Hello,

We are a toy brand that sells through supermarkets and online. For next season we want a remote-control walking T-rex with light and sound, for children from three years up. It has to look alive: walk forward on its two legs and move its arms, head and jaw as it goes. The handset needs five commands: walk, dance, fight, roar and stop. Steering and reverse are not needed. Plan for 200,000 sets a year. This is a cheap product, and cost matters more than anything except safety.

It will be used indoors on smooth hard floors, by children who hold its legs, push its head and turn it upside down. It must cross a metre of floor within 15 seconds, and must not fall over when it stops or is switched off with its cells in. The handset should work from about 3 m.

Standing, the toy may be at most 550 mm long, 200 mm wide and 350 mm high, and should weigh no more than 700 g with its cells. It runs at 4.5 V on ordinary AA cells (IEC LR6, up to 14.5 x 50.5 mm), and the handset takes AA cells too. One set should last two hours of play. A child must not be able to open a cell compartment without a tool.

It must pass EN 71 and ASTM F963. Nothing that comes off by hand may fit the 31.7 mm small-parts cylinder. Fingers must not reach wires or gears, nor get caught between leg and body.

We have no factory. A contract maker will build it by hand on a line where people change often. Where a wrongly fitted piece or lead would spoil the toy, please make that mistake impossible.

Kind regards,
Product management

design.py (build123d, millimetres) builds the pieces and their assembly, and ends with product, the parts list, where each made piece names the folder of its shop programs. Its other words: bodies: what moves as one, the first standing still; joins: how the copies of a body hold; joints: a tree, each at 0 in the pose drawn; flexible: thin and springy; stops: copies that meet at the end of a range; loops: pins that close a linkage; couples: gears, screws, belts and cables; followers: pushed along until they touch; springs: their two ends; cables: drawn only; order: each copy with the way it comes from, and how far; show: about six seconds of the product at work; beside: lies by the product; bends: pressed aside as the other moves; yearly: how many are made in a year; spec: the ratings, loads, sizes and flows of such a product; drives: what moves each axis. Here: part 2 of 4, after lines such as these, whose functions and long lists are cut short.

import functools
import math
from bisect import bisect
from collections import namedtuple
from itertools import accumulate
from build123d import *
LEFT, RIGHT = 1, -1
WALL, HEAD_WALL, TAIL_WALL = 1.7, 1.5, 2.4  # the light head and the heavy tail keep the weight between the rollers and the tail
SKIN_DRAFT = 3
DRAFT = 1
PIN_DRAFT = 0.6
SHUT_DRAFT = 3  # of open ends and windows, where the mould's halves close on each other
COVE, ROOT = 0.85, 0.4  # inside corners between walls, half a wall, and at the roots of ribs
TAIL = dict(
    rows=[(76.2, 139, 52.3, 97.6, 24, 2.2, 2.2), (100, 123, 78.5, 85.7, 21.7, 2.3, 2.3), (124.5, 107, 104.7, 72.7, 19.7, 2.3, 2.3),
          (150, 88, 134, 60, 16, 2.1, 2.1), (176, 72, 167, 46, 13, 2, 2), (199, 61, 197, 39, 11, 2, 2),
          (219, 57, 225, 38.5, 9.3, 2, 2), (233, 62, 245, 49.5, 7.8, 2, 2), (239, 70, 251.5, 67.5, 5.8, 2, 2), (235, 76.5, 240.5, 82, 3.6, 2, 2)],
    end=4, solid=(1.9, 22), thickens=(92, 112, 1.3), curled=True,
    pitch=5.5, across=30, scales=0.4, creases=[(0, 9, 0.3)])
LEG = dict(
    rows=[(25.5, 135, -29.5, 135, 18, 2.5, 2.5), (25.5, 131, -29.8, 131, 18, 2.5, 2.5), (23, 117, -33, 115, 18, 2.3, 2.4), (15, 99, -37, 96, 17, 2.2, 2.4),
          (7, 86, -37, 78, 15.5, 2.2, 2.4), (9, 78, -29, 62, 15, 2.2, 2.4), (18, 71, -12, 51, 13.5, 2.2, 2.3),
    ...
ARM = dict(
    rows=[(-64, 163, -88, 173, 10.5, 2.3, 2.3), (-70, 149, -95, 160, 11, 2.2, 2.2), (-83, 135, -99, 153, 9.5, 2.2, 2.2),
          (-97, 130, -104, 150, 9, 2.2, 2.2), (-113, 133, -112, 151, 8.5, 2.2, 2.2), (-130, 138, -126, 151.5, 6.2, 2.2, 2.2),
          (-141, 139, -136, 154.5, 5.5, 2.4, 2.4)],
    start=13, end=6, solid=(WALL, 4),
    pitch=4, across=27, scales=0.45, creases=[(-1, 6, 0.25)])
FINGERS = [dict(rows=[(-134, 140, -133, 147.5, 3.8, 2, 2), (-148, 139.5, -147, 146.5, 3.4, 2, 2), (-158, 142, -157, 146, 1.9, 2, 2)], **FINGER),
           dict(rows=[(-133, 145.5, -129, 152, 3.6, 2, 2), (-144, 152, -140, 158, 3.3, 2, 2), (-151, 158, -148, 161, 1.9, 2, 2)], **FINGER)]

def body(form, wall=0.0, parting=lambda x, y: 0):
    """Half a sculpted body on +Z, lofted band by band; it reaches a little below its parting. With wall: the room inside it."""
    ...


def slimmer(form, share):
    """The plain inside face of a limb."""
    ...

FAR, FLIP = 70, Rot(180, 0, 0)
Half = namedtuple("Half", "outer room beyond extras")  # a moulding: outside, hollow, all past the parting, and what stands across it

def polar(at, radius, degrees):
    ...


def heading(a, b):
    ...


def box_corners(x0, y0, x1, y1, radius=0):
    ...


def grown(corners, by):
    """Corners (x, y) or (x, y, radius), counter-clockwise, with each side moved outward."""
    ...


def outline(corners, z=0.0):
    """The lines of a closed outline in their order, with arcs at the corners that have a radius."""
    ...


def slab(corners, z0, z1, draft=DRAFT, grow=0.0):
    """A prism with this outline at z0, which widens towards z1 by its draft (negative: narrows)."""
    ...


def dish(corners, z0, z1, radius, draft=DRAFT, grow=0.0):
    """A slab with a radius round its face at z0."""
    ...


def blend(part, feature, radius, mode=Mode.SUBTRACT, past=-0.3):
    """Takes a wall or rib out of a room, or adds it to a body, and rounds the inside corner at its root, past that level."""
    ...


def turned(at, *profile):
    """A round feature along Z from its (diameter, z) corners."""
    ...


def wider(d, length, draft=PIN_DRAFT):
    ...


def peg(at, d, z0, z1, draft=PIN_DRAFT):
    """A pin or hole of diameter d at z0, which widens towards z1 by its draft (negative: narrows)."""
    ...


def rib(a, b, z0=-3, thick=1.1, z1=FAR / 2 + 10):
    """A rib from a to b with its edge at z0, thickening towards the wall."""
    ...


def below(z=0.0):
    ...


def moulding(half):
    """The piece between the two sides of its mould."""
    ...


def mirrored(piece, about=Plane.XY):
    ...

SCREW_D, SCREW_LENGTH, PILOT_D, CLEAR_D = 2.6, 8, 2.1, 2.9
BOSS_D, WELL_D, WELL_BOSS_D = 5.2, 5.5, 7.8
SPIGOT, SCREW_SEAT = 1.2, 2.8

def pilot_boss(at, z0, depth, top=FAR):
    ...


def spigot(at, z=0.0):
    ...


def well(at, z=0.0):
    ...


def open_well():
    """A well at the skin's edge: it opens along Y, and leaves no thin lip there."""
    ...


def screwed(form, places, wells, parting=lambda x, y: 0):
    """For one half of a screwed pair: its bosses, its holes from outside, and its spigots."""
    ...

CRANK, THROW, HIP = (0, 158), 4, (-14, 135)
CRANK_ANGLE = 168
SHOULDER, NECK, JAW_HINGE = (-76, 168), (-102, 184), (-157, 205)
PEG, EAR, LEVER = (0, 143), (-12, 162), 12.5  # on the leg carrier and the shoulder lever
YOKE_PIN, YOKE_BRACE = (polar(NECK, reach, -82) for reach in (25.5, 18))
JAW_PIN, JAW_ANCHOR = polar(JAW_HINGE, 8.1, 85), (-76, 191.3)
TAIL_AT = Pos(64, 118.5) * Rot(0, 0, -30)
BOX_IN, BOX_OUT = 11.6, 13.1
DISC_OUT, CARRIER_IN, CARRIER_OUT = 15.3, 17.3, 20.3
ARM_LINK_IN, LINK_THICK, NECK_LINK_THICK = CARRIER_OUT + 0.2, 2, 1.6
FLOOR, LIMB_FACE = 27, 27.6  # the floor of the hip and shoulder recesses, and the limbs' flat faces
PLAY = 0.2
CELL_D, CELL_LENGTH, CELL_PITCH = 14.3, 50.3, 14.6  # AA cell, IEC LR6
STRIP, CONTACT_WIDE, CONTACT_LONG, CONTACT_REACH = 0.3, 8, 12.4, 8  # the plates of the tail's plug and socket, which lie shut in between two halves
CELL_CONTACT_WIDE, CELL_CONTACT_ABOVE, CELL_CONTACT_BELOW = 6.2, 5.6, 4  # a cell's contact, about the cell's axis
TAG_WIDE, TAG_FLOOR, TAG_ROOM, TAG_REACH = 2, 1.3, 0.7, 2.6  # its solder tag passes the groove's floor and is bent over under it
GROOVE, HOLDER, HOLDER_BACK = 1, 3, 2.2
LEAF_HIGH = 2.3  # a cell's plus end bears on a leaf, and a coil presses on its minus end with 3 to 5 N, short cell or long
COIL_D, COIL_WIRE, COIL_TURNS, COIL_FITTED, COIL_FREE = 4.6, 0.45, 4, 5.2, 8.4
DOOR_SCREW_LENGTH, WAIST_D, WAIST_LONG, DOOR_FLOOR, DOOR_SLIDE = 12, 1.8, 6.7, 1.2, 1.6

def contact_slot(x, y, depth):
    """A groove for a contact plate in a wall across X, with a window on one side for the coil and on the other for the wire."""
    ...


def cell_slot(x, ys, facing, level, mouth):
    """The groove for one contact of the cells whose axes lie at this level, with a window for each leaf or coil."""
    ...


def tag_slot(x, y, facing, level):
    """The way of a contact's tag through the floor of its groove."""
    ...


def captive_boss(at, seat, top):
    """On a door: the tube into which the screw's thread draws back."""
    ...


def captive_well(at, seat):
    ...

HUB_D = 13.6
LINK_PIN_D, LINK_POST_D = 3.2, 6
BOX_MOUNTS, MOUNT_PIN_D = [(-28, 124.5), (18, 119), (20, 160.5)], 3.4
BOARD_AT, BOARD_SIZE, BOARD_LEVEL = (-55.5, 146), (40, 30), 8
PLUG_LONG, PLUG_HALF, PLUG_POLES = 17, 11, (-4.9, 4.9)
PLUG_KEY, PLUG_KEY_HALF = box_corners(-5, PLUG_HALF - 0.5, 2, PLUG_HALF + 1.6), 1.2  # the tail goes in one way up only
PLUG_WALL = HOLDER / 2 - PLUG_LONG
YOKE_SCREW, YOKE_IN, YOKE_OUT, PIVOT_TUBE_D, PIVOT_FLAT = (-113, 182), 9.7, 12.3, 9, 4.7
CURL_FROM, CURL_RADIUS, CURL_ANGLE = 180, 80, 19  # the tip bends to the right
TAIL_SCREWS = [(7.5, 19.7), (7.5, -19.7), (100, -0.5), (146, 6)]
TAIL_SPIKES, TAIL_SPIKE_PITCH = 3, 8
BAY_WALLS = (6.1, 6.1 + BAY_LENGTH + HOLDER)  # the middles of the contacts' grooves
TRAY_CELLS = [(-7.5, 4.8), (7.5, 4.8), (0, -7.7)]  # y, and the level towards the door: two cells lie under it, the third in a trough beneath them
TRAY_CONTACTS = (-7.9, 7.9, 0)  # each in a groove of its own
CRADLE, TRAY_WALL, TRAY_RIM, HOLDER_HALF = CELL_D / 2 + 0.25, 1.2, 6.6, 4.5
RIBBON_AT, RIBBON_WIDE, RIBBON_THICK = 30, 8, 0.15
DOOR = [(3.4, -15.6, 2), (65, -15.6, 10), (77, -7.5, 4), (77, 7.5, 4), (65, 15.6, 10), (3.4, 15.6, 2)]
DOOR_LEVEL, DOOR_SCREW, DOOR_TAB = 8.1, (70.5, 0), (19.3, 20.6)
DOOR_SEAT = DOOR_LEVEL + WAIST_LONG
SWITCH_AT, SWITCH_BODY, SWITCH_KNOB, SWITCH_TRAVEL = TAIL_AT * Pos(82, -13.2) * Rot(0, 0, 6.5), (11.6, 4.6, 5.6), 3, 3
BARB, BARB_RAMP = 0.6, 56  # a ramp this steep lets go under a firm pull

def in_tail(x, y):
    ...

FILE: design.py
def curl(x):
    turn = math.radians(CURL_ANGLE)
    run = min(max(x - CURL_FROM, 0), CURL_RADIUS * math.sin(turn))
    return CURL_RADIUS - math.sqrt(CURL_RADIUS ** 2 - run ** 2) + max(x - CURL_FROM - run, 0) * math.tan(turn)


def past_curl(side):
    bend = CURL_RADIUS * math.sin(math.radians(CURL_ANGLE))
    a, b, c, d, e = ((x, -100, -side * curl(x)) for x in (-100, CURL_FROM, CURL_FROM + bend / 2, CURL_FROM + bend, 330))
    rim = Wire([Edge.make_line(a, b), Edge.make_three_point_arc(b, c, d), *Wire.make_polygon([d, e, (330, -100, -200), (-100, -100, -200), a], close=False).edges()])
    return Solid.extrude(Face(rim), (0, 400, 0))


def wedge(profile, wide):
    """A barb: its (x, z) corners, drawn out across Y."""
    return Solid.extrude(Face(Wire.make_polygon([(x, -wide / 2, z) for x, z in profile])), (0, wide, 0))


@functools.cache
def tail_skin(side):
    return body(TAIL, parting=lambda x, y: -side * curl(x)), body(TAIL, TAIL_WALL, lambda x, y: -side * curl(x))


@functools.cache
def tail_half(side):
    skin, hollow = tail_skin(side)
    parting = lambda x, y: -side * curl(x)
    bosses, wells, extras = screwed(TAIL, [in_tail(*at) for at in TAIL_SCREWS], side == RIGHT, parting)
    front, rear = BAY_WALLS
    bay = TRAY_CELLS[1][0] + CRADLE
    spikes = [(2, 22), (3 + TAIL_SPIKES * TAIL_SPIKE_PITCH, 20.3)]
    for k in reversed(range(TAIL_SPIKES)):
        spikes += [(8.5 + k * TAIL_SPIKE_PITCH, 30.5 - 1.6 * k, 1), (2 + k * TAIL_SPIKE_PITCH, 25.3 - 0.8 * k)]
    inside = PLUG_HALF - 1.6
    root, catch, face = HOLDER + PLAY - PLUG_LONG, -1.85, PLUG_HALF + 0.1
    crest = catch - BARB / math.tan(math.radians(BARB_RAMP))
    tongue = [(-0.4, -4.4), (-0.4, 4.4), (root, 4.4), (root, 3.3), (-1.5, 3.3), (-1.5, -3.3), (root, -3.3), (root, -4.4)]
    with BuildPart() as outer:
        add(skin)
        add([TAIL_AT * slab(spikes, -0.4, 1.9, -10), TAIL_AT * slab(box_corners(-PLUG_LONG, -PLUG_HALF, 2, PLUG_HALF), -0.4, PLUG_HALF, -PIN_DRAFT)])
        add(TAIL_AT * slab(PLUG_KEY, -0.4, PLUG_KEY_HALF, -SKIN_DRAFT))
        # the snap: a tongue in each side of the plug, whose barb catches behind the torso's end wall
        add(TAIL_AT * wedge([(-6, PLUG_HALF - 0.2), (catch, PLUG_HALF - 0.2), (catch, face), (crest, face + BARB), (crest - 0.6, face + BARB)], 6))
        cuts = [*wells, TAIL_AT * slab(tongue, inside - 0.5, PLUG_HALF + 1)]
        if side == RIGHT:
            recess = [(x + DOOR_SLIDE * (x > 10), y, r) for x, y, r in DOOR]
            add(TAIL_AT * slab(recess, DOOR_LEVEL, 40, PIN_DRAFT, 0.15), mode=Mode.SUBTRACT)
            # the opening over the cells, and that which locates the tray by its contact holders
            back, half = HOLDER_BACK + 0.15, TRAY_CONTACTS[1] + HOLDER_HALF + 0.15
            openings = (box_corners(front + HOLDER / 2, -bay, rear - HOLDER / 2, bay), box_corners(front - back, -half, rear + back, half))
            cuts += [*(TAIL_AT * slab(opening, TRAY_RIM - 0.5, DOOR_LEVEL + 0.5) for opening in openings), TAIL_AT * peg(DOOR_SCREW, PILOT_D - 0.15, 1, DOOR_LEVEL + 0.5)]
            cuts[:2] = [TAIL_AT * Pos(*at) * Rot(0, 0, turn) * open_well() for at, turn in zip(TAIL_SCREWS, (0, 180))]  # at the root
        add(cuts, mode=Mode.SUBTRACT)
    # the switch's ribs, and what holds the tray
    ribs = [SWITCH_AT * rib(*ends, z1=25) for ends in (((-4.8, -8), (-4.8, 6.3)), ((4.8, -8), (4.8, 6.3)), ((-7.8, 2.3), (7.8, 2.3)))]
    slots = [SWITCH_AT * slab(box_corners(-SWITCH_BODY[0] / 2, 0, SWITCH_BODY[0] / 2, SWITCH_BODY[1]), SWITCH_BODY[2] / 2 + 0.05, -2, PIN_DRAFT, 0.05),
             SWITCH_AT * slab(box_corners(-(SWITCH_KNOB + SWITCH_TRAVEL) / 2 - PLAY, -7, (SWITCH_KNOB + SWITCH_TRAVEL) / 2 + PLAY, -0.6), SWITCH_KNOB / 2 + PLAY, -2, SKIN_DRAFT),
             TAIL_AT * slab(box_corners(HOLDER - PLUG_LONG, -inside, front - 1.5, inside), inside, -2, PIN_DRAFT)]
    slots += [TAIL_AT * contact_slot(PLUG_WALL, pole, CONTACT_LONG / 2 + 0.1) for pole in PLUG_POLES]
    if side == LEFT:
        ribs += [TAIL_AT * rib((x, -6), (x, 6), CRADLE + TRAY_WALL - TRAY_CELLS[2][1] + 0.05) for x in (front + 8, rear - 14)]
        pilot = SCREW_LENGTH - SCREW_SEAT + 1.5  # the two front pilots reach into the wall, and end short of the skin
        ribs += [TAIL_AT * peg(at, PILOT_D + 1, pilot - 1, 20) for at in TAIL_SCREWS[:2]]
        slots += [TAIL_AT * peg(at, PILOT_D - 0.13, pilot, -1) for at in TAIL_SCREWS[:2]]
    else:
        ribs += [TAIL_AT * slab(recess, TRAY_RIM + 0.05, 40, DRAFT, 1.5), TAIL_AT * peg(DOOR_SCREW, BOSS_D, DOOR_SEAT - DOOR_SCREW_LENGTH - 0.8, DOOR_LEVEL - 1)]
        slots.append(TAIL_AT * slab(box_corners(front, -bay - TRAY_WALL, rear, bay + TRAY_WALL), TRAY_RIM + 0.05, -2, PIN_DRAFT, 0.2))
        slots += [TAIL_AT * peg(at, BOSS_D + 0.15, SPIGOT, -1) for at in TAIL_SCREWS[:2]]  # their spigots reach into the wall
        # for the door's tab: the three sides that stand in the door's opening lean
        x, levels = DOOR[0][0], (DOOR_TAB[1] + 0.1, inside - 1)
        slots.append(TAIL_AT * (slab(box_corners(0, -2.6, x + 0.2, 2.6), *levels, SHUT_DRAFT) & slab(box_corners(x - 1.4, -5, front, 5), *levels, PIN_DRAFT)))
    with BuildPart() as room:
        add(hollow)
        add(ribs, mode=Mode.SUBTRACT)
        add(bosses, mode=Mode.SUBTRACT)
        add(slots)
    return Half(outer.part, room.part, past_curl(side), extras)


def make_tail_left():
    return moulding(tail_half(LEFT))


def make_tail_right():
    return mirrored(moulding(tail_half(RIGHT)))


@functools.cache
def door_half():
    skin, hollow = tail_skin(RIGHT)
    x, (under, over) = DOOR[0][0], DOOR_TAB
    tab, root = (TAIL_AT * slab(box_corners(x - 1.3, -2.4, x + 3, 2.4), under, top, 0) for top in (over, over + 1.5))
    with BuildPart() as outer:
        add(skin)
        add(TAIL_AT * slab(DOOR, DOOR_LEVEL - 0.5, 40, -DRAFT), mode=Mode.INTERSECT)
        add(tab)
        add(TAIL_AT * captive_well(DOOR_SCREW, DOOR_SEAT), mode=Mode.SUBTRACT)
    with BuildPart() as room:
        add(hollow)
        add(TAIL_AT * slab([(x - 1.2, y) if along < 10 else (along, y, r) for along, y, r in grown(DOOR, -1.2)], DOOR_LEVEL - 1, 26, -SHUT_DRAFT), mode=Mode.INTERSECT)
        add(TAIL_AT * slab(box_corners(x - 1.3, -2.4, x + 1, 2.4), under, DOOR_LEVEL - 1, SHUT_DRAFT))
        # ribs hold the two upper cells down, before and behind the ribbon
        ribs = [rib((x0, y), (x0 + 11, y), level + CELL_D / 2 + 0.15) for y, level in TRAY_CELLS[:2] for x0 in (RIBBON_AT - 16, RIBBON_AT + RIBBON_WIDE + 5)]
        add([root, *(TAIL_AT * feature for feature in (*ribs, captive_boss(DOOR_SCREW, DOOR_SEAT, 25)))], mode=Mode.SUBTRACT)
    return Half(outer.part, room.part, below(DOOR_LEVEL), [])


def make_battery_door():
    return mirrored(moulding(door_half()))


# The tray and its ribbon are drawn with Z towards the door
def hull(wall, top):
    """The three cradles, or with a wall the tray round them."""
    (y, upper), (_, lower), radius = TRAY_CELLS[1], TRAY_CELLS[2], CRADLE + wall
    ends = (BAY_WALLS[0] + HOLDER / 2 + 0.1 - wall, BAY_WALLS[1] - HOLDER / 2 - 0.1 + wall)
    rim, corner = y + radius + 0.15, (radius + 0.1, upper - math.sqrt(radius ** 2 - (radius + 0.1 - y) ** 2))
    with BuildPart() as trough:
        with BuildSketch(Plane.YZ) as section:
            with BuildLine():
                for hand in (1, -1):
                    Polyline((0, upper + 8), (hand * rim, upper + 8), (hand * (y + radius), upper))
                    RadiusArc((hand * (y + radius), upper), (hand * corner[0], corner[1]), hand * radius)
                    Line((hand * corner[0], corner[1]), (hand * radius, lower))
                ThreePointArc((radius, lower), (0, lower - radius), (-radius, lower))
            make_face()
            fillet([v for v in section.vertices() if abs(v.Y - corner[1]) < 0.01], 1.5 * TRAY_WALL - wall)
        extrude(amount=FAR)
        add(slab(box_corners(ends[0], -30, ends[1], 30), top, -20, -PIN_DRAFT), mode=Mode.INTERSECT)
        front, *_, rear = trough.faces().sort_by(Axis.X)
        fillet([edge for edge in front.edges() + rear.edges() if edge.center().Z < top - 0.01], TRAY_WALL / 2 + wall)
    return trough.part


def tray_hollow():
    top = TRAY_CELLS[0][1] + CELL_CONTACT_ABOVE + 1
    with BuildPart() as room:
        add(hull(0, top))
        for x, facing in zip(BAY_WALLS, (1, -1)):
            for y, (_, level) in zip(TRAY_CONTACTS, TRAY_CELLS):
                add(cell_slot(x, [y], facing, level, top))
    return room.part


def make_battery_tray():
    with BuildPart() as tray:
        add(hull(TRAY_WALL, TRAY_RIM))
        for x, facing in zip(BAY_WALLS, (1, -1)):
            x0, x1 = sorted((x - facing * HOLDER_BACK, x + facing * HOLDER))
            half = TRAY_CONTACTS[1] + HOLDER_HALF
            add(slab(box_corners(x0, -half, x1, half), TRAY_RIM, TRAY_CELLS[0][1] + CELL_CONTACT_ABOVE + 0.2, -PIN_DRAFT))
            for wide, (_, level) in ((half, TRAY_CELLS[0]), (HOLDER_HALF + 0.2, TRAY_CELLS[2])):
                add(slab(box_corners(x0, -wide, x1, wide), TRAY_RIM, level - CELL_CONTACT_BELOW - TAG_FLOOR, -PIN_DRAFT))
            add([tag_slot(x, y, facing, level) for y, (_, level) in zip(TRAY_CONTACTS, TRAY_CELLS)], mode=Mode.SUBTRACT)
        add(tray_hollow(), mode=Mode.SUBTRACT)
    return tray.part


def make_cell_ribbon():
    """Glued to the trough's wall, it runs under the lowest cell and round the next: a pull lifts them out."""
    (y, upper), (_, lower), radius = TRAY_CELLS[1], TRAY_CELLS[2], CRADLE - RIBBON_THICK / 2
    with BuildPart() as ribbon:
        with BuildSketch(Plane.YZ.offset(RIBBON_AT)):
            with BuildLine():
                Line((-radius - 0.07, upper - radius - 1.5), (-radius, lower))
                ThreePointArc((-radius, lower), (0, lower - radius), (radius, lower))
                Line((radius, lower), (radius, upper - radius - 0.1))
                JernArc((radius, upper - radius - 0.1), (0, 1), 0.1, -90)
                Line((radius + 0.1, upper - radius), (y, upper - radius))
                CenterArc((y, upper), radius, -90, 210)
            trace(line_width=RIBBON_THICK)
        extrude(amount=RIBBON_WIDE)
    return ribbon.part


# Contacts are drawn flat: X across, Y from the edge at the groove's mouth, Z the way the leaf stands.
LEAF_WIDE, LEAF_SLIT, LEAF_ROOT, LEAF_RADIUS, LEAF_ANGLE, LEAF_LEAD, LEAF_TIP = 3, 0.6, 1.5, 1.2, 35, 30, 0.8
LEAF_LONG = (LEAF_HIGH - (2 * LEAF_RADIUS + STRIP) * (1 - math.cos(math.radians(LEAF_ANGLE)))) / math.sin(math.radians(LEAF_ANGLE))
LEAF_WINDOW = (LEAF_ROOT - 0.3, 8.6)
CELL_CONTACT_LONG = CELL_CONTACT_ABOVE + CELL_CONTACT_BELOW
TAG_BEND = CELL_CONTACT_LONG + TAG_FLOOR + 0.03 - math.sqrt(LEAF_RADIUS ** 2 - (LEAF_RADIUS - TAG_ROOM) ** 2)  # where the bend begins
TAG_END = TAG_BEND + math.pi / 2 * (LEAF_RADIUS + STRIP / 2) + TAG_REACH - LEAF_RADIUS  # before it is bent
TAG_FACE = TAG_BEND + LEAF_RADIUS + STRIP
CELL_PAIR = (-CELL_PITCH / 2, CELL_PITCH / 2)


def contact_outline(poles, tag_end):
    """A plate for a cell at each x, with a tag under each."""
    left, right, half = min(poles) - CELL_CONTACT_WIDE / 2, max(poles) + CELL_CONTACT_WIDE / 2, TAG_WIDE / 2
    tags = [corner for x in sorted(poles, reverse=True)
            for corner in ((x + half, CELL_CONTACT_LONG), (x + half, tag_end), (x - half, tag_end), (x - half, CELL_CONTACT_LONG))]
    return [(left, 0, 0.6), (right, 0, 0.6), (right, CELL_CONTACT_LONG, 0.6), *tags, (left, CELL_CONTACT_LONG, 0.6)]


def contact(poles, leaves, bent=True):
    """With a lanced leaf at each x of "leaves", whose tip turns back as a lead-in for the cell. The tags are bent over after fitting."""
    first = (LEAF_ROOT, STRIP + LEAF_RADIUS)
    second = polar(polar(first, 2 * LEAF_RADIUS + STRIP, LEAF_ANGLE - 90), LEAF_LONG, LEAF_ANGLE)
    with BuildPart() as plate:
        with BuildSketch():
            add(Face(Wire(outline(contact_outline(poles, TAG_BEND if bent else TAG_END)))))
            with Locations([(x, LEAF_WINDOW[0]) for x in leaves]):
                if leaves:
                    Rectangle(LEAF_WIDE + 2 * LEAF_SLIT, LEAF_WINDOW[1] - LEAF_WINDOW[0], align=(Align.CENTER, Align.MIN), mode=Mode.SUBTRACT)
        extrude(amount=STRIP)
        for x in leaves:
            with BuildSketch(Plane.YZ.offset(x)):
                with BuildLine():
                    ends = []
                    for z, inner, outer in ((0, LEAF_RADIUS + STRIP, LEAF_RADIUS), (STRIP, LEAF_RADIUS, LEAF_RADIUS + STRIP)):
                        Line((LEAF_WINDOW[0], z), (LEAF_ROOT, z))
                        up = CenterArc(first, inner, -90, LEAF_ANGLE)
                        over = CenterArc(second, outer, 90 + LEAF_ANGLE, -LEAF_ANGLE - LEAF_LEAD)
                        Line(up @ 1, over @ 0)
                        ends.append(PolarLine(over @ 1, LEAF_TIP, -LEAF_LEAD) @ 1)
                    Line(*ends)
                    Line((LEAF_WINDOW[0], 0), (LEAF_WINDOW[0], STRIP))
                make_face()
            extrude(amount=LEAF_WIDE / 2, both=True)
        for x in poles if bent else ():
            with BuildSketch(Plane.YZ.offset(x)):
                with BuildLine():
                    inner, outer = (CenterArc((TAG_BEND, -LEAF_RADIUS), radius, 0, 90) for radius in (LEAF_RADIUS, LEAF_RADIUS + STRIP))
                    Polyline(inner @ 0, (TAG_FACE - STRIP, -TAG_REACH), (TAG_FACE, -TAG_REACH), outer @ 0)
                    Line(inner @ 1, outer @ 1)
                make_face()
            extrude(amount=TAG_WIDE / 2, both=True)
    return plate.part


def make_contact_leaf():
    return contact([0], [0])


def make_coil_contact():
    return contact([0], [])


def make_contact_bridge():
    return contact(CELL_PAIR, CELL_PAIR[:1])


def make_contact_plate():
    with BuildPart() as plate:
        with BuildSketch():
            RectangleRounded(CONTACT_WIDE, CONTACT_LONG, 0.6, align=(Align.CENTER, Align.MIN))
        extrude(amount=STRIP)
    return plate.part


def coil(d, wire, long):
    with BuildPart() as spring:
        with BuildSketch():
            Circle(d / 2)
            Circle(d / 2 - wire, mode=Mode.SUBTRACT)
        extrude(amount=long)
    return spring.part


def make_contact_coil():
    return coil(COIL_D, COIL_WIRE, COIL_FITTED)


def contact_at(x, y, z, facing, way):
    """A contact in the groove at x, against its back: the leaf faces along X, and the plate runs from z that way along Z."""
    return Plane((x - facing * GROOVE / 2, y, z), x_dir=(0, facing * way, 0), z_dir=(facing, 0, 0)).location


# ---------------------------------------------------------------- legs and arms
# Each limb is an outer and an inner shell. The left limb is drawn; its inner shell is drawn mirrored, as its mould opens the other way.
LEG_PARTING, LEG_SPLAY, LEG_INNER = 41, 0.08, 0.92
LEG_SCREWS = [(-5, 118), (-14, 74), (25, 47)]
ARM_PARTING, ARM_INNER = 34, 0.8
ARM_SCREWS = [(-90, 144), (-113, 142)]
Prongs = namedtuple("Prongs", "wide high thick catch barb")  # a split snap peg; catch: the level where its barbs hold
HIP_PEG, SHOULDER_PEG = Prongs(14, 14, 2.6, 36, 0.5), Prongs(8, 8, 1.4, 37, 0.5)
ANKLE, LUG_WIDE, LUG_THICK, LUG_EYE, LUG_PIN_D = (24, 22), 13, 4, 7.5, 4
FOOT_TILT = 8  # toes down against the body, which leans back on its tail


def leg_level(x, y):
    return LEG_PARTING + (135 - y) * LEG_SPLAY


def past_leg(way):
    return Plane((0, 135, way * LEG_PARTING), x_dir=(1, 0, 0), z_dir=(0, way * LEG_SPLAY, 1)).location * below()


def above(z):
    return below().moved(Pos(0, 0, z + 200))


def socket(at, prongs):
    """The sleeve of an inner shell that a snap peg enters: its wall, and its bore."""
    hole = box_corners(at[0] - prongs.wide / 2, at[1] - prongs.high / 2, at[0] + prongs.wide / 2, at[1] + prongs.high / 2)
    return slab(hole, -prongs.catch, -LIMB_FACE - 0.5, DRAFT, 1.4), slab(hole, -LIMB_FACE + 0.5, -prongs.catch - 0.5, PIN_DRAFT, 0.03)


def ankle_features(way):
    """The boss that bears on the foot's lug, and the notch for the lug."""
    eye, face = polar(ANKLE, LUG_EYE, 90 + FOOT_TILT), way * leg_level(*ANKLE) + LUG_THICK / 2 + 0.05
    notch = Pos(*ANKLE) * Rot(0, 0, FOOT_TILT) * slab(box_corners(-LUG_WIDE / 2, -2, LUG_WIDE / 2, 3), face, face - 5, SKIN_DRAFT, 0.1)
    if way > 0:
        return peg(eye, LUG_PIN_D + 1.2, face, face + 20), notch, [peg(eye, LUG_PIN_D, face + 0.5, face - LUG_THICK - 2.5, -PIN_DRAFT)]
    return turned(eye, (LUG_PIN_D + 0.05, face), (7, face), (7.4, face + 18), (0, face + 18), (0, face + 5), (LUG_PIN_D - 0.07, face + 5)), notch, []


@functools.cache
def leg_outer_half():
    bosses, _, extras = screwed(LEG, LEG_SCREWS, False, leg_level)
    boss, notch, pin = ankle_features(1)
    with BuildPart() as room:
        add(body(LEG, WALL, leg_level))
        add([*bosses, boss], mode=Mode.SUBTRACT)
        add(notch)
    return Half(body(LEG, parting=leg_level), room.part, past_leg(1), extras + pin)


@functools.cache
def leg_inner_half():
    form, parting = slimmer(LEG, LEG_INNER), lambda x, y: -leg_level(x, y)
    bosses, wells, _ = screwed(form, LEG_SCREWS, True, parting)
    boss, notch, _ = ankle_features(-1)
    sleeve, bore = socket(PEG, HIP_PEG)
    # ribs that carry the sleeve out to the thigh's rim
    x, y = PEG
    ribs = [rib(*ends, 1 - HIP_PEG.catch, z1=-LIMB_FACE) for way in (1, -1) for ends in (((x + 5 * way, y - 18), (x + 5 * way, y + 22)), ((x - 30, y + 5 * way), (x + 30, y + 5 * way)))]
    with BuildPart() as outer:
        add(body(form, parting=parting))
        add(above(-LIMB_FACE), mode=Mode.SUBTRACT)
        add(wells, mode=Mode.SUBTRACT)
    with BuildPart() as room:
        add(body(form, WALL, parting))
        add(above(-LIMB_FACE - WALL), mode=Mode.SUBTRACT)
        add([*bosses, boss, sleeve, *ribs], mode=Mode.SUBTRACT)
        add([notch, bore])
    return Half(outer.part, room.part, past_leg(-1), [])


@functools.cache
def make_leg_outer_left():
    return moulding(leg_outer_half())


def make_leg_outer_right():
    return mirrored(make_leg_outer_left())


@functools.cache
def make_leg_inner_right():
    return moulding(leg_inner_half())


def make_leg_inner_left():
    return mirrored(make_leg_inner_right())


@functools.cache
def arm_half(way):
    """way: 1 for the outer shell, -1 for the inner one."""
    forms = [form if way > 0 else slimmer(form, ARM_INNER) for form in (ARM, *FINGERS)]
    parting = lambda x, y: way * ARM_PARTING
    bosses, wells, extras = screwed(forms[0], ARM_SCREWS, way < 0, parting)
    sleeve, bore = socket(SHOULDER, SHOULDER_PEG)
    with BuildPart() as outer:
        for form in forms:
            add(body(form, parting=parting))
        if way < 0:
            add(above(-LIMB_FACE), mode=Mode.SUBTRACT)
            add(wells, mode=Mode.SUBTRACT)
            extras = [sleeve - bore]
    with BuildPart() as room:
        add(body(forms[0], WALL, parting))
        add(bosses, mode=Mode.SUBTRACT)
        if way < 0:
            add(above(-LIMB_FACE - WALL), mode=Mode.SUBTRACT)
            add(bore)
    return Half(outer.part, room.part, below(way * ARM_PARTING), extras)


@functools.cache
def make_arm_outer_left():
    return moulding(arm_half(1))


def make_arm_outer_right():
    return mirrored(make_arm_outer_left())


@functools.cache
def make_arm_inner_right():
    return moulding(arm_half(-1))


def make_arm_inner_left():
    return mirrored(make_arm_inner_right())


# ---------------------------------------------------------------- feet
# The left foot is drawn from above: X towards the heel, Y inward, Z up, the origin on top of the sole.
# The animal stands on its two rollers and its tail. The sole rises before and behind the roller, so that it clears the floor through the stride.
SOLE_PLATE, SOLE_THICK, SOLE_WALL = 2.5, 5.5, 1.8
SOLE_FACETS = [(-22, 5.5), (-1, -13)]  # where toes and heel begin to rise, and their slope
SOLE_PAD = [(-42, 15.4, 5), (-42, -5, 10), (-33, -28, 5), (-7, -13.4, 12), (2, -13, 20), (14.5, -9, 7), (14.5, 9, 7), (2, 13, 20)]
SOLE_HOLLOW = [(-32, 13, 2), (-32, -15.5, 2), (2.5, -11, 1), (2.5, 11, 1)]
FOOT_TOP, FOOT_HIGH = 2.5, 19.6  # the middle of the ankle
TOES = [((-3, -4), (-47, -30), 1), ((-3, 0), (-61, -10), 1), ((-3, 3.5), (-58, 14), 1), ((-3, -3), (11, 18.5), 0.8)]  # from, to the claw's tip, size
TOE_SHAPE = [(0, 6.5, 17.5), (0.25, 7.2, 15.8), (0.5, 7.6, 12.6), (0.7, 8.4, 12.8), (0.77, 8, 11.6), (0.82, 5.9, 8.8), (0.92, 4.5, 5.8)]  # share of the length, half width, height
INSTEP = [(-0.4, 0, 18.5, 15.5, 0), (7, 0.9, 16.4, 14, 0), (13.5, 2.1, 14.2, 12.1, FOOT_TILT / 2), (FOOT_HIGH, FOOT_TOP, 13.3, 11.3, FOOT_TILT)]  # z, x, half length, half width, slope
WEB = dict(rows=[(-6, 13.6, -6, -13.6, 15, 3, 3), (-19, 15, -17, -18, 12.6, 3, 3), (-34, 14, -28, -23, 9, 3, 3), (-44, 13, -35, -25, 6, 3, 3)],
           start=6, end=5, pitch=9, across=14)
SOLE_SCREWS, SOLE_SEAT = [(7, 0), (-30, -20), (-37.5, 10)], 1.3
ROLLER_D, ROLLER_WIDE, ROLLER_RIBS, ROLLER_PROUD = 16, 14, 24, 2.7
ROLLER = (-11, ROLLER_D / 2 - ROLLER_PROUD - SOLE_THICK)
RATCHET_D, RATCHET_ROOT_D, RATCHET_WIDE, RATCHET_TEETH, BARREL_D = 11, 8.8, 2.4, 12, 8.4
PAWL_PIVOT, PAWL_TIP_ANGLE = (ROLLER[0] + 10, ROLLER[1] + 5.3), 72
# The pawl runs dry and falls by its weight. A rib across the foot ends its lift, so it falls back after the toy has been turned over.
PAWL_STOP, PAWL_LIFT = (PAWL_PIVOT[0] - 5, PAWL_PIVOT[1] + 2.5), 17.7
PIN_D, FOOT_PIN_LONG = 2, 18
AXLE_FORK = ROLLER_WIDE / 2 + 0.3


def toe(root, tip, size):
    long, way = math.dist(root, tip), heading(root, tip)
    rows = [(*polar(polar(root, share * long, way), half * size, way - 90), *polar(polar(root, share * long, way), half * size, way + 90), high * size, 2.2, 2.2)
            for share, half, high in TOE_SHAPE]
    return dict(rows=rows, start=5, end=long * (1 - TOE_SHAPE[-1][0]), solid=(WALL, 5), pitch=4.2, across=12, creases=[(1, 4, 0.45)])


def instep(wall=0.0):
    with BuildPart() as cone:
        for z, x, long, wide, slope in INSTEP:
            with BuildSketch(Plane(Pos(x, 0, min(z, FOOT_HIGH - wall) if z > 0 or not wall else -0.9) * Rot(0, slope, 0))):
                Ellipse(long - wall, wide - wall)
        loft()
    return cone.part


def lug_hole(long=10):
    return Solid.make_cone(LUG_PIN_D / 2 + 0.02, wider(LUG_PIN_D + 0.04, long) / 2, long, Plane((FOOT_TOP, -LUG_THICK / 2 - 0.5, FOOT_HIGH + LUG_EYE), z_dir=(0, 1, 0)))


@functools.cache
def foot_outside():
    with BuildPart() as outer:
        add(instep())
        for form in (WEB, *(toe(*ends) for ends in TOES)):
            add(body(form))
    return outer.part

@functools.cache
def foot_half():
    with BuildPart() as outer:
        add(foot_outside())
        add(slab(box_corners(FOOT_TOP - LUG_WIDE / 2, -LUG_THICK / 2, FOOT_TOP + LUG_WIDE / 2, LUG_THICK / 2), FOOT_HIGH - 1.6, FOOT_HIGH + LUG_EYE + 4.5, -PIN_DRAFT))
        add(lug_hole(), mode=Mode.SUBTRACT)
    with BuildPart() as room:
        add(instep(WALL))
        for form in (WEB, *(toe(*ends) for ends in TOES)):
            add(body(form, WALL))
        # screw bosses, and ribs that hold the two pins down in the sole's forks
        features = [pilot_boss(at, SOLE_SEAT + 1.5, 7.2) for at in SOLE_SCREWS]
        features += [rib((x - 2.5, y), (x + 2.5, y), z + PIN_D / 2 + 0.1, 1.4) for x, z in (ROLLER, PAWL_PIVOT) for y in (-AXLE_FORK - 1, AXLE_FORK + 1)]
        add(features, mode=Mode.SUBTRACT)
        ceiling = room.faces().filter_by(GeomType.PLANE).sort_by(Axis.Z)[-1]
        fillet(ceiling.outer_wire().edges().filter_by(GeomType.LINE, reverse=True), COVE)
        x, z = PAWL_STOP
        add(rib((x, -20), (x, 20), z), mode=Mode.SUBTRACT)
    return Half(outer.part, room.part, below(), [])


@functools.cache
def make_foot_left():
    return moulding(foot_half())


def make_foot_right():
    return mirrored(make_foot_left(), Plane.XZ)


def sunk_screw_hole(at, seat, z0):
    return turned(at, (0, z0), (wider(WELL_D, seat - z0, DRAFT), z0), (WELL_D, seat), (CLEAR_D, seat), (CLEAR_D, seat + 3), (0, seat + 3))


def sole_holes():
    """The roller's window, and the holes for the screws."""
    window = slab(box_corners(ROLLER[0] - ROLLER_D / 2 - 0.4, 0.1 - AXLE_FORK, ROLLER[0] + ROLLER_D / 2 + 0.4, AXLE_FORK - 0.1, 0.8), SOLE_WALL - SOLE_THICK, -SOLE_THICK - 0.5)
    return [window, *(sunk_screw_hole(at, SOLE_SEAT, -SOLE_THICK - 0.5) for at in SOLE_SCREWS)]


def under_sole(lift=0.0):
    """All that lies under the toes' and the heel's facet."""
    return [Pos(x, 0, lift - SOLE_THICK) * Rot(0, slope, 0) * below() for x, slope in SOLE_FACETS]


def sole_hollow():
    """The room inside the sole, round its screw bosses and the forks for the two pins."""
    with BuildPart() as room:
        add(slab(SOLE_HOLLOW, SOLE_WALL - SOLE_THICK, 0))
        add([*under_sole(SOLE_WALL), *sole_bosses()], mode=Mode.SUBTRACT)
    return room.part


def sole_bosses():
    bosses = [peg(at, WELL_BOSS_D - 0.4, SOLE_SEAT + 1.5, -SOLE_THICK + 1) for at in SOLE_SCREWS]
    for (x, z), way in ((at, way) for at in (ROLLER, PAWL_PIVOT) for way in (1, -1)):
        y0, y1, y2 = (way * y for y in (AXLE_FORK, FOOT_PIN_LONG / 2 + 0.15, AXLE_FORK + 2.9))
        fork = slab(box_corners(x - 2.2, min(y0, y2), x + 2.2, max(y0, y2)), z + PIN_D / 2, 1 - SOLE_THICK, PIN_DRAFT)
        bosses.append(fork.cut(slab(box_corners(x - PIN_D / 2 - 0.03, min(y0 - way, y1), x + PIN_D / 2 + 0.03, max(y0 - way, y1)), z - PIN_D / 2, z + 2)))
    return bosses


@functools.cache
def make_sole_left():
    footprint = foot_outside().cut(below()).faces().filter_by(GeomType.PLANE).sort_by(Axis.Z)[0]
    with BuildPart() as sole:
        extrude(footprint, SOLE_PLATE, dir=(0, 0, -1))
        add([slab(SOLE_PAD, -SOLE_PLATE, -SOLE_THICK, -15), *sole_bosses()])
        add([*under_sole(), sole_hollow(), *sole_holes()], mode=Mode.SUBTRACT)
    return sole.part


def make_sole_right():
    return mirrored(make_sole_left(), Plane.XZ)


def axle_bore():
    """Two core pins that meet in the middle."""
    return [peg((0, 0), PIN_D + PLAY, 0, way * ROLLER_WIDE) for way in (1, -1)]


def barrel(z1, grow=0.0):
    """The hexagon by which the hub holds its tyre."""
    return slab([polar((0, 0), BARREL_D / 2, 60 * k) for k in range(6)], -ROLLER_WIDE / 2, z1, PIN_DRAFT, grow)


def make_roller_hub():
    pitch = 360 / RATCHET_TEETH
    with BuildPart() as hub:
        with BuildSketch(Plane.XY.offset(ROLLER_WIDE / 2)):
            Polygon(*(polar((0, 0), d / 2, PAWL_TIP_ANGLE + (k + lag) * pitch) for k in range(RATCHET_TEETH) for d, lag in ((RATCHET_ROOT_D, 0), (RATCHET_D, 0.14), (RATCHET_D, 0.26))), align=None)
        extrude(amount=-RATCHET_WIDE)
        add(barrel(ROLLER_WIDE / 2 - RATCHET_WIDE))
        add(axle_bore(), mode=Mode.SUBTRACT)
    return hub.part


def make_roller_tyre():
    with BuildPart() as tyre:
        with BuildSketch(Plane.XY.offset(-ROLLER_WIDE / 2)):
            Polygon(*(polar((0, 0), ROLLER_D / 2 - sunk, (k + lag) * 360 / ROLLER_RIBS) for k in range(ROLLER_RIBS) for sunk, lag in ((0, 0), (0, 0.4), (0.5, 0.55), (0.5, 0.85))), align=None)
        extrude(amount=ROLLER_WIDE - RATCHET_WIDE - 0.4)
        add(barrel(ROLLER_WIDE / 2, -0.1), mode=Mode.SUBTRACT)
    return tyre.part


def make_pawl():
    x, y = polar((ROLLER[0] - PAWL_PIVOT[0], ROLLER[1] - PAWL_PIVOT[1]), RATCHET_ROOT_D / 2 + 0.12, PAWL_TIP_ANGLE - 4)
    with BuildPart() as pawl:
        with BuildSketch(Plane.XY.offset(ROLLER_WIDE / 2)):
            Polygon((x, y), (0, -0.3), (0, 1.7), (x + 0.5, y + 1.5), align=None)
        extrude(amount=0.2 - RATCHET_WIDE)
        add(peg((0, 0), 4.2, -ROLLER_WIDE / 2, ROLLER_WIDE / 2))
        add(axle_bore(), mode=Mode.SUBTRACT)
    return pawl.part


# ---------------------------------------------------------------- gearbox
MODULE, PRESSURE_ANGLE, BACKLASH, CENTRE_PLAY = 0.5, 20, 0.08, 0.05
MOTOR_TEETH, CROWN_TEETH, PINION_TEETH, SECOND_TEETH, THIRD_TEETH, WHEEL_TEETH = 8, 28, 10, 30, 32, 36
SHIFT, DEDENDUM, GEAR_BORE = 0.3, 1.4, PIN_D + 0.15
THIRD = polar(CRANK, MODULE * (PINION_TEETH + WHEEL_TEETH) / 2 + CENTRE_PLAY, -30)
SECOND = polar(THIRD, MODULE * (PINION_TEETH + THIRD_TEETH) / 2 + CENTRE_PLAY, -55)
CROWN = polar(SECOND, MODULE * (PINION_TEETH + SECOND_TEETH) / 2 + CENTRE_PLAY, -90)
MOTOR_FACE, MOTOR_LEVEL, MOTOR_D, MOTOR_FLAT, MOTOR_LONG = CROWN[0] - 14, 4, 20, 15, 25
# Levels of each gear: the end of its pinion, then the two faces of its wheel.
CROWN_LEVELS, SECOND_LEVELS, THIRD_LEVELS = (0.4, MOTOR_LEVEL + 2.75, MOTOR_LEVEL + 4.25), (-1, 2.4, 4.9), (-6, -0.6, 1.9)
WHEEL_LEVELS, GEAR_PIN_LONG, MOTOR_PINION_LONG = (-5.6, -1.6), 20, 4.5
# The shaft has three flats; its round side clocks the two cranks half a turn apart.
SHAFT_D, SHAFT_FLATS, SHAFT_END, KNURL_D, KNURL_FROM, KNURL_TO = 4, 2.8, 15.2, 2.6, 13.5, 14.9
CRANK_HUB_D, CRANK_HUB_END = 8.4, 8.5
DOG_D, DOG_THICK, CLUTCH_LIFT, CLUTCH_RADIUS, CLUTCH_CONES = 12, 1.8, 1, 4.4, 6
SPRING_D, SPRING_WIRE, SPRING_COILS, SPRING_FREE, SPRING_SEAT = 5.8, 0.7, 5, 9.8, 1
SPRING_FITTED = CRANK_HUB_END - SPRING_SEAT
BOX = [(MOTOR_FACE - MOTOR_LONG - 2.1, 122, 1), (25.5, 122, 3), (25.5, 151, 6), (7, 169, 6), (-11, 169, 8), (-11, 145, 2.5), (MOTOR_FACE - MOTOR_LONG - 2.1, 145, 1)]
BOX_SCREWS = [(-15.6, 149.6), (30, 130), (-18, 117.4)]
STUD_D, STUD_SHOULDER_D, SHOULDER_PIN_D = 5.2, 7.2, 3.6
CARRIER_RAILS, CARRIER_RAIL_ENDS = (HIP[1] - 5.5, HIP[1] + 8), (-23.5, 12)
BRACKET_FROM, LEVER_SEAT = (-7, 165.5), CARRIER_IN + 0.1
BRACKET_FLANGE, BRACKET_WEB = (2, 5.6), (6.5, 1.6)  # high, wide
RUNNING = 0.25


def gear_face(teeth, shift, facing, addendum):
    """Involute teeth, one of which points along "facing"."""
    pitch = MODULE * teeth / 2
    base, root = pitch * math.cos(math.radians(PRESSURE_ANGLE)), pitch + MODULE * (shift - DEDENDUM)
    tip, low = pitch + addendum, max(base, root)
    involute = lambda r: math.sqrt((r / base) ** 2 - 1) - math.acos(base / r)
    thick = MODULE * (math.pi / 2 + 2 * shift * math.tan(math.radians(PRESSURE_ANGLE))) - BACKLASH
    half = lambda r: math.degrees(thick / (2 * pitch) + involute(pitch) - involute(max(r, base)))
    edges = []
    for k in range(teeth):
        at = lambda r, hand, tooth=k: polar((0, 0), r, facing + tooth * 360 / teeth + hand * half(r))
        flank = (low, (low + tip) / 2, tip)
        edges += [Edge.make_line(at(root, -1), at(low, -1))] if root < base else []
        edges += [Edge.make_three_point_arc(*(at(r, -1) for r in flank)), Edge.make_line(at(tip, -1), at(tip, 1)), Edge.make_three_point_arc(*(at(r, 1) for r in flank[::-1]))]
        edges += [Edge.make_line(at(low, 1), at(root, 1))] if root < base else []
        edges.append(Edge.make_line(at(root, 1), at(root, -1, k + 1)))
    return Face(Wire(edges))


def pinion_face(facing):
    return gear_face(PINION_TEETH, SHIFT, facing, 0.6)


def wheel_face(teeth, facing):
    """A gap points along "facing"."""
    return gear_face(teeth, -SHIFT, facing + 180 / teeth, 0.45)


def idler(teeth, levels, driver, at, driven):
    with BuildPart() as gear:
        extrude(wheel_face(teeth, heading(at, driver)).moved(Pos(0, 0, levels[1])), levels[2] - levels[1], dir=(0, 0, 1))
        extrude(pinion_face(heading(at, driven)).moved(Pos(0, 0, levels[0])), levels[1] - levels[0], dir=(0, 0, 1))
        Cylinder(GEAR_BORE / 2, 30, mode=Mode.SUBTRACT)
    return gear.part


def make_second_gear():
    return idler(SECOND_TEETH, SECOND_LEVELS, CROWN, SECOND, THIRD)


def make_third_gear():
    return idler(THIRD_TEETH, THIRD_LEVELS, SECOND, THIRD, CRANK)


def make_crown_gear():
    end, root, back = CROWN_LEVELS
    with BuildPart() as gear:
        with BuildSketch(Plane.XY.offset(root)):
            Circle(7.8)
        extrude(amount=back - root)
        extrude(pinion_face(heading(CROWN, SECOND)).moved(Pos(0, 0, end)), root - end, dir=(0, 0, 1))
        # a face gear's teeth are steep inside and flat outside: (radius, half width at the tip, at the root)
        ends = [Wire.make_polygon([(r, -wide, root), (r, -slim, root - 1), (r, slim, root - 1), (r, wide, root)]) for r, slim, wide in ((6.55, 0.2, 0.45), (7.7, 0.15, 0.74))]
        tooth = Solid.make_loft(ends, ruled=True)
        add([tooth.moved(Rot(0, 0, (k + 0.5) * 360 / CROWN_TEETH)) for k in range(CROWN_TEETH)])
        Cylinder(GEAR_BORE / 2, 30, mode=Mode.SUBTRACT)
    return gear.part


def make_motor_pinion():
    with BuildPart() as pinion:
        extrude(gear_face(MOTOR_TEETH, 0.5, 0, 0.6), MOTOR_PINION_LONG, dir=(0, 0, 1))
        Cylinder((PIN_D - 0.06) / 2, 30, mode=Mode.SUBTRACT)  # pressed onto the motor shaft's knurl
    return pinion.part


def clutch_cones(grow=0.0):
    z = WHEEL_LEVELS[0]
    return [turned(polar((0, 0), CLUTCH_RADIUS, k * 360 / CLUTCH_CONES), (0, z - 0.1), (2.5 + grow, z - 0.1), (1.5 + grow, z + 0.7 + grow), (0, z + 0.7 + grow)) for k in range(CLUTCH_CONES)]


def wheel_bore():
    return [peg((0, 0), SHAFT_D + PLAY, -2.5, z) for z in (-7, 2)]


def make_clutch_wheel():
    """Runs loose on the shaft and drives it through the dog's cones. At 0.12 N m it rides up them against its spring."""
    with BuildPart() as wheel:
        extrude(wheel_face(WHEEL_TEETH, heading(CRANK, THIRD) - CRANK_ANGLE).moved(Pos(0, 0, WHEEL_LEVELS[0])), WHEEL_LEVELS[1] - WHEEL_LEVELS[0], dir=(0, 0, 1))
        add(peg((0, 0), 13, WHEEL_LEVELS[0] + 2.2, 0, SKIN_DRAFT), mode=Mode.SUBTRACT)
        add(peg((0, 0), SPRING_D, SPRING_SEAT, WHEEL_LEVELS[0] + 2))
        add([*clutch_cones(0.04), *wheel_bore()], mode=Mode.SUBTRACT)
    return wheel.part


def shaft_flats(play=0.0):
    half = (SHAFT_FLATS + play) / 2
    return box_corners(-half, -half, half, SHAFT_D)


def shaft_hole(play, z0, z1):
    return peg((0, 0), SHAFT_D + play, z0, z1, 0) & slab(shaft_flats(play), z0, z1, 0)


def make_clutch_dog():
    """Sits on the shaft's flats, against the right crank."""
    back = WHEEL_LEVELS[0] - DOG_THICK
    with BuildPart() as dog:
        add(turned((0, 0), (0, -CRANK_HUB_END), (CRANK_HUB_D - 0.4, -CRANK_HUB_END), (CRANK_HUB_D - 0.3, back), (DOG_D, back), (DOG_D, WHEEL_LEVELS[0]), (0, WHEEL_LEVELS[0])))
        add(clutch_cones())
        add(shaft_hole(0.12, -12, 0), mode=Mode.SUBTRACT)
    return dog.part


def make_clutch_spring():
    return coil(SPRING_D, SPRING_WIRE, SPRING_FITTED)


def shaft_blank():
    """The corners (diameter, z) of the shaft with a round body: each end is a pointed spigot, which is knurled."""
    end = [(SHAFT_D, KNURL_FROM - 0.5), (KNURL_D, KNURL_FROM), (KNURL_D, KNURL_TO), (KNURL_D - 0.4, SHAFT_END), (0, SHAFT_END)]
    return [*((across, -z) for across, z in end[::-1]), *end]


def make_crankshaft():
    with BuildPart() as shaft:
        add(turned((0, 0), *shaft_blank()))
        add(slab(shaft_flats(), -SHAFT_END, SHAFT_END, 0), mode=Mode.INTERSECT)
    return shaft.part


def stud(at, z0, shoulder, end, deep):
    """A pin with a shoulder, on which a link or carrier turns under a washer-head screw."""
    return turned(at, (0, z0), (STUD_SHOULDER_D, z0), (wider(STUD_SHOULDER_D, shoulder - z0, -PIN_DRAFT), shoulder), (STUD_D, shoulder), (wider(STUD_D, end - shoulder, -PIN_DRAFT), end),
                  (PILOT_D, end), (wider(PILOT_D, deep, -PIN_DRAFT), end - deep), (0, end - deep))


def make_crank():
    disc = BOX_OUT + PLAY
    with BuildPart() as crank:
        add(peg((0, 0), CRANK_HUB_D, disc, CRANK_HUB_END, 0))
        with BuildSketch(Plane.XY.offset(disc)):
            with Locations((THROW / 2, 0)):
                Circle(THROW / 2 + 5)
        extrude(amount=DISC_OUT - disc)
        add(stud((THROW, 0), DISC_OUT - 0.5, CARRIER_IN, CARRIER_OUT + PLAY, 5.6))
        add(peg((THROW, 0), PILOT_D - 0.15, 14, 16), mode=Mode.SUBTRACT)
        add([shaft_hole(0.04, 0, KNURL_FROM), peg((0, 0), KNURL_D - 0.09, 0, DISC_OUT, 0)], mode=Mode.SUBTRACT)  # the flats drive, the knurl holds
        add(peg((0, 0), SHAFT_FLATS - 0.2, CRANK_HUB_END + 0.5, CRANK_HUB_END - 0.1, 45), mode=Mode.SUBTRACT)
    return crank.part


def bracket():
    """A T section from the gearbox to the shoulder."""
    with BuildPart() as beam:
        for high, thick in (BRACKET_FLANGE, BRACKET_WEB):
            add(rib(BRACKET_FROM, SHOULDER, high, thick, -0.5))
        fillet(beam.edges(Select.NEW).sort_by(SortBy.LENGTH)[-2:], BRACKET_WEB[1] / 2)
    return beam.part


@functools.cache
def gearbox_half(side):
    wall = BOX_OUT - BOX_IN
    gears = ((CROWN, CROWN_LEVELS), (SECOND, SECOND_LEVELS), (THIRD, THIRD_LEVELS))
    with BuildPart() as outer:
        add(dish(BOX, BOX_OUT, -0.5, 1.5 * wall, DRAFT, wall - 0.1))
        # two rails on which the leg carrier slides
        blend(outer, [rib((CARRIER_RAIL_ENDS[0], y), (CARRIER_RAIL_ENDS[1], y), CARRIER_IN - 0.1, 1.2, BOX_OUT - 0.5) for y in CARRIER_RAILS], ROOT, Mode.ADD)
        add([turned(at, (0, -0.5), (5, -0.5), (4.7, BOX_OUT), (MOUNT_PIN_D, BOX_OUT), (MOUNT_PIN_D - 0.08, BOX_OUT + 3.2), (MOUNT_PIN_D - 0.7, BOX_OUT + 3.5), (0, BOX_OUT + 3.5)) for at in BOX_MOUNTS])
        add([rib(at, polar(at, 6, heading(at, PEG)), BOX_OUT, 3, -0.5) for at in BOX_MOUNTS])
        add([peg(at, WELL_BOSS_D, 5.5 if side == RIGHT else 7.5, -0.5) for at in BOX_SCREWS])
        # the hip's pivot
        add(stud(HIP, BOX_OUT - 0.5, CARRIER_IN, CARRIER_OUT + PLAY, 7.4))
        # a bracket with the shoulder lever's pivot; the two columns meet at the parting, so each lever is backed by the other
        add(bracket())
        pin_end = FLOOR - WALL - 1
        add(turned(SHOULDER, (0, -0.5), (wider(6.4, LEVER_SEAT), -0.5), (6.4, LEVER_SEAT), (SHOULDER_PIN_D, LEVER_SEAT), (SHOULDER_PIN_D - 0.14, pin_end - 0.4), (SHOULDER_PIN_D - 0.9, pin_end), (0, pin_end)))
        holes = [peg(CRANK, CRANK_HUB_D + RUNNING, BOX_IN - 0.5, BOX_OUT + 1)]
        holes += [well(at) if side == RIGHT else peg(at, PILOT_D - 0.1, 0, 9) for at in BOX_SCREWS]
        add(holes, mode=Mode.SUBTRACT)
    x, y = MOTOR_FACE, CROWN[1]
    seat = MOTOR_FLAT / 2 + side * MOTOR_LEVEL + 0.05
    with BuildPart() as room:
        add(dish(BOX, BOX_IN, -1, wall / 2))
        ribs = [rib((x + dx, y - 13), (x + dx, y + 13), z1=BOX_OUT) for dx in (-5, -20)] + [rib((x + 0.75, y - 13), (x + 0.75, y + 9), z1=BOX_OUT)]
        blend(room, ribs, ROOT)
        add([slab(box_corners(x - MOTOR_LONG, y - MOTOR_D / 2, x - 0.5, y + MOTOR_D / 2), min(seat, BOX_IN), -1, PIN_DRAFT, 0.03)])
        if side == LEFT:
            add(slab(box_corners(x - 0.6, y - 3.05, x + 2, y + 3.05), MOTOR_LEVEL + 3.05, -1, PIN_DRAFT))  # for the motor's nose
        else:
            add([peg(at, BOSS_D + 0.15, SPIGOT, -1) for at in BOX_SCREWS])
            add(slab(box_corners(BOX[0][0] - 3, y - 5, BOX[0][0] + 1, y + 5), 2, -1, SKIN_DRAFT))  # for the motor's leads
        ends = [levels[2] + 0.15 if side == LEFT else RUNNING - levels[0] for _, levels in gears]
        bosses = [turned(at, (PIN_D + 0.5, z), (3.9, z), (wider(3.9, BOX_OUT - z), BOX_OUT), (0, BOX_OUT), (0, GEAR_PIN_LONG / 2 + 0.2), (PIN_D + 0.02, GEAR_PIN_LONG / 2 + 0.2),
                         (wider(PIN_D + 0.02, GEAR_PIN_LONG / 2 - z), z + 0.2)) for (at, _), z in zip(gears, [max(z, 0) for z in ends])]
        add(bosses, mode=Mode.SUBTRACT)
        add(peg(SHOULDER, 3.2, LEVER_SEAT - 2, -1))
    return Half(outer.part, room.part, below(), [spigot(at) for at in BOX_SCREWS] if side == LEFT else [])


def make_gearbox_left():
    return moulding(gearbox_half(LEFT))


def make_gearbox_right():
    return mirrored(moulding(gearbox_half(RIGHT)))


# ---------------------------------------------------------------- linkage
def snap_peg(at, prongs, root):
    """Two prongs with barbs, and the windows under the barbs that let the mould form them."""
    parts, windows = [], []
    for turn in (0, 180):
        place, x, y, top = Pos(*at) * Rot(0, 0, turn), prongs.wide / 2, prongs.high / 2, prongs.catch + 3
        parts.append(place * slab(box_corners(x - prongs.thick, -y, x, y), root - 0.5, top, -PIN_DRAFT, 0.02 + (LIMB_FACE - root) * math.tan(math.radians(PIN_DRAFT)) - 0.05))
        foot, tip = prongs.catch + 0.03, x + 0.1 + prongs.barb
        crest = foot + prongs.barb / math.tan(math.radians(BARB_RAMP))
        barb = [(x - 0.5, foot), (x + 0.1, foot), (tip, crest), (tip, crest + 0.4), (x - 0.5, top)]
        parts.append(place * wedge(barb, y))
        side, levels = y / 2 + 0.1, (crest, CARRIER_IN - 0.5)  # the window's three open sides lean more than the prong's face
        window = slab([(x - 1, -side), (tip + 0.2, -side, 0.3), (tip + 0.2, side, 0.3), (x - 1, side)], *levels, SHUT_DRAFT)
        windows.append(place * (window & slab(box_corners(x - 0.3, -y, tip + 2, y), *levels, PIN_DRAFT)).cut(wedge(barb, y + 1)))
    return parts, windows


LINK_STUD_END = ARM_LINK_IN + LINK_THICK + PLAY


def link_stud(at):
    """The stud on which an arm link turns under its screw, and the pilot hole through it."""
    return peg(at, STUD_D, CARRIER_OUT - 0.5, LINK_STUD_END, -PIN_DRAFT), peg(at, PILOT_D - 0.12, CARRIER_IN, LINK_STUD_END)


@functools.cache
def make_leg_carrier_left():
    """Swings on the hip's pivot, 8.5 degrees each way, as the crank pin runs in its slot."""
    parts, windows = snap_peg(PEG, HIP_PEG, CARRIER_OUT)
    pin, pilot = link_stud(EAR)
    with BuildPart() as carrier:
        foot, top, front = CARRIER_RAILS[0] - 2.5, CRANK[1] + 9.5, EAR[0] - 4.6
        plate = [(HIP[0] - 9, foot, 4), (10, foot, 4), (11.5, PEG[1] + 3, 12), (8, top, 6), (front, top, 4.6), (front, EAR[1] - 9, 6), (HIP[0] - 12, CARRIER_RAILS[1] + 3.5, 3)]
        add(slab(plate, CARRIER_IN, CARRIER_OUT, -DRAFT))
        add([*parts, pin])
        # shoulders on which the leg seats
        add([slab(box_corners(PEG[0] + x - 1.2, PEG[1] + y - 1.1, PEG[0] + x + 1.2, PEG[1] + y + 1.1), LIMB_FACE, CARRIER_OUT - 0.5, PIN_DRAFT)
             for x in (-5.7, 5.7) for y in (-HIP_PEG.high / 2 - 0.2, HIP_PEG.high / 2 + 0.2)])
        add([*windows, pilot], mode=Mode.SUBTRACT)
        with BuildSketch():
            with Locations(HIP):
                Circle((STUD_D + RUNNING) / 2)
            with Locations(CRANK):
                SlotCenterToCenter(2 * THROW + 0.6, STUD_D + RUNNING, rotation=heading(HIP, CRANK))
        extrude(amount=CARRIER_OUT, mode=Mode.SUBTRACT)
    return carrier.part


def make_leg_carrier_right():
    return mirrored(make_leg_carrier_left())


HUB_ROOF, LEVER_LEVELS = LIMB_FACE - 1.5, (LEVER_SEAT + 0.1, CARRIER_OUT)


def hub_hollow():
    """The room inside the hub, round the sleeve that turns on the gearbox's bracket."""
    start, bore = LEVER_LEVELS[0], SHOULDER_PIN_D + RUNNING
    sleeve = turned((0, 0), (bore + 0.1, start), (6.2, start), (6.4, HUB_ROOF), (bore - 0.1, HUB_ROOF))
    return peg((0, 0), HUB_D - 3.2, HUB_ROOF, start - 1, DRAFT).cut(sleeve)


def make_shoulder_lever():
    parts, windows = snap_peg((0, 0), SHOULDER_PEG, LIMB_FACE)
    pin, pilot = link_stud((0, -LEVER))
    arm, flange = LEVER_LEVELS, FLOOR - WALL - PLAY
    with BuildPart() as lever:
        add(turned((0, 0), (0, arm[0]), (HUB_D + 1.8, arm[0]), (HUB_D + 1.6, flange), (HUB_D, flange), (HUB_D - 0.05, LIMB_FACE - 0.5), (HUB_D - 1, LIMB_FACE), (0, LIMB_FACE)))
        add(slab([(-3.9, -LEVER - 4, 3.6), (3.9, -LEVER - 4, 3.6), (5, -3), (-5, -3)], *arm, -DRAFT))
        add([*parts, pin])
        add([hub_hollow(), *windows, pilot], mode=Mode.SUBTRACT)
    return lever.part


def make_neck_yoke():
    """A brace joins its two arms, and the head's boss is seated in the short one."""
    with BuildPart() as yoke:
        with BuildSketch(Plane.XY.offset(YOKE_IN)):
            for a, b in ((NECK, YOKE_SCREW), (NECK, YOKE_PIN), (YOKE_SCREW, YOKE_BRACE)):
                with Locations(((a[0] + b[0]) / 2, (a[1] + b[1]) / 2)):
                    SlotCenterToCenter(math.dist(a, b), STUD_SHOULDER_D + 1, rotation=heading(a, b))
            with Locations(NECK):
                Circle(PIVOT_TUBE_D / 2 + 2)
                Circle(PIVOT_TUBE_D / 2 + 0.04, mode=Mode.SUBTRACT)
            with Locations(YOKE_SCREW):
                Circle(CLEAR_D / 2, mode=Mode.SUBTRACT)
        extrude(amount=YOKE_OUT - YOKE_IN)
        add(stud(YOKE_PIN, YOKE_OUT - 0.5, DISC_OUT, CARRIER_IN, 3))
        add([peg(YOKE_PIN, PILOT_D - 0.14, YOKE_IN, DISC_OUT), peg(YOKE_SCREW, BOSS_D + 0.15, YOKE_OUT - SPIGOT, YOKE_OUT)], mode=Mode.SUBTRACT)
    return yoke.part


def link(long, bores, thick, wide):
    with BuildPart() as bar:
        with BuildSketch():
            Rectangle(long, wide, align=(Align.MIN, Align.CENTER))
            for x, bore in zip((0, long), bores):
                with Locations((x, 0)):
                    Circle(bore / 2 + 1.7)
                    Circle((bore + RUNNING) / 2, mode=Mode.SUBTRACT)
        extrude(amount=thick / 2, both=True)
    return bar.part


def keel(bar_thick, ends, ramps, high, thick, way=-1):
    """A rib along a link against buckling, on the face that looks this way along Z."""
    with BuildPart() as web:
        for z, x0, x1, wide in ((0, *ends, thick), (high, ends[0] + ramps[0], ends[1] - ramps[1], wider(thick, high, -DRAFT))):
            with BuildSketch(Plane.XY.offset(way * (bar_thick / 2 + z))):
                with Locations(((x0 + x1) / 2, 0)):
                    Rectangle(x1 - x0, wide)
        loft(ruled=True)
    return web.part


def crank_pin(side):
    return polar(CRANK, THROW, CRANK_ANGLE + 90 * (1 - side))


ARM_LINK, LINK_WIDE = 63.1, 5.6


def make_arm_link():
    with BuildPart() as bar:
        add(link(ARM_LINK, (STUD_D, STUD_D), LINK_THICK, LINK_WIDE))
        add(keel(LINK_THICK, (6, ARM_LINK - 6), (4, 4), 3, 2))
    return bar.part


def make_neck_link():
    long = math.dist(crank_pin(LEFT), YOKE_PIN)
    with BuildPart() as bar:
        add(link(long, (STUD_SHOULDER_D, STUD_D), NECK_LINK_THICK, LINK_WIDE))
        add(keel(NECK_LINK_THICK, (9.6, long - 4.5), (19, 8), 5.2, 2.4))
    return bar.part


def make_jaw_link():
    long = math.dist(JAW_ANCHOR, JAW_PIN)
    with BuildPart() as bar:
        add(link(long, (LINK_PIN_D, LINK_PIN_D), LINK_THICK, LINK_WIDE))
        add([keel(LINK_THICK, (4, long - 4), (5, 5), 2.2, 2, way) for way in (1, -1)])
    return bar.part


BOARD_THICK = 1.6
# x, y, poles, JST series. No two are alike, so each lead fits its own socket only
SOCKETS = {"supply": (7, 11.2, 2, "XH"), "speaker": (-1, 11, 2, "ZH"), "motor": (15.5, 1, 2, "PH"), "head": (-7.5, -11, 9, "PH"), "ridge": (13, -11, 4, "PH")}
SOCKET_PITCH = {"XH": 2.5, "PH": 2, "ZH": 1.5}


def main_board_outline():
    return [(x, y) for x, y, _ in box_corners(-BOARD_SIZE[0] / 2, -BOARD_SIZE[1] / 2, BOARD_SIZE[0] / 2, BOARD_SIZE[1] / 2)]
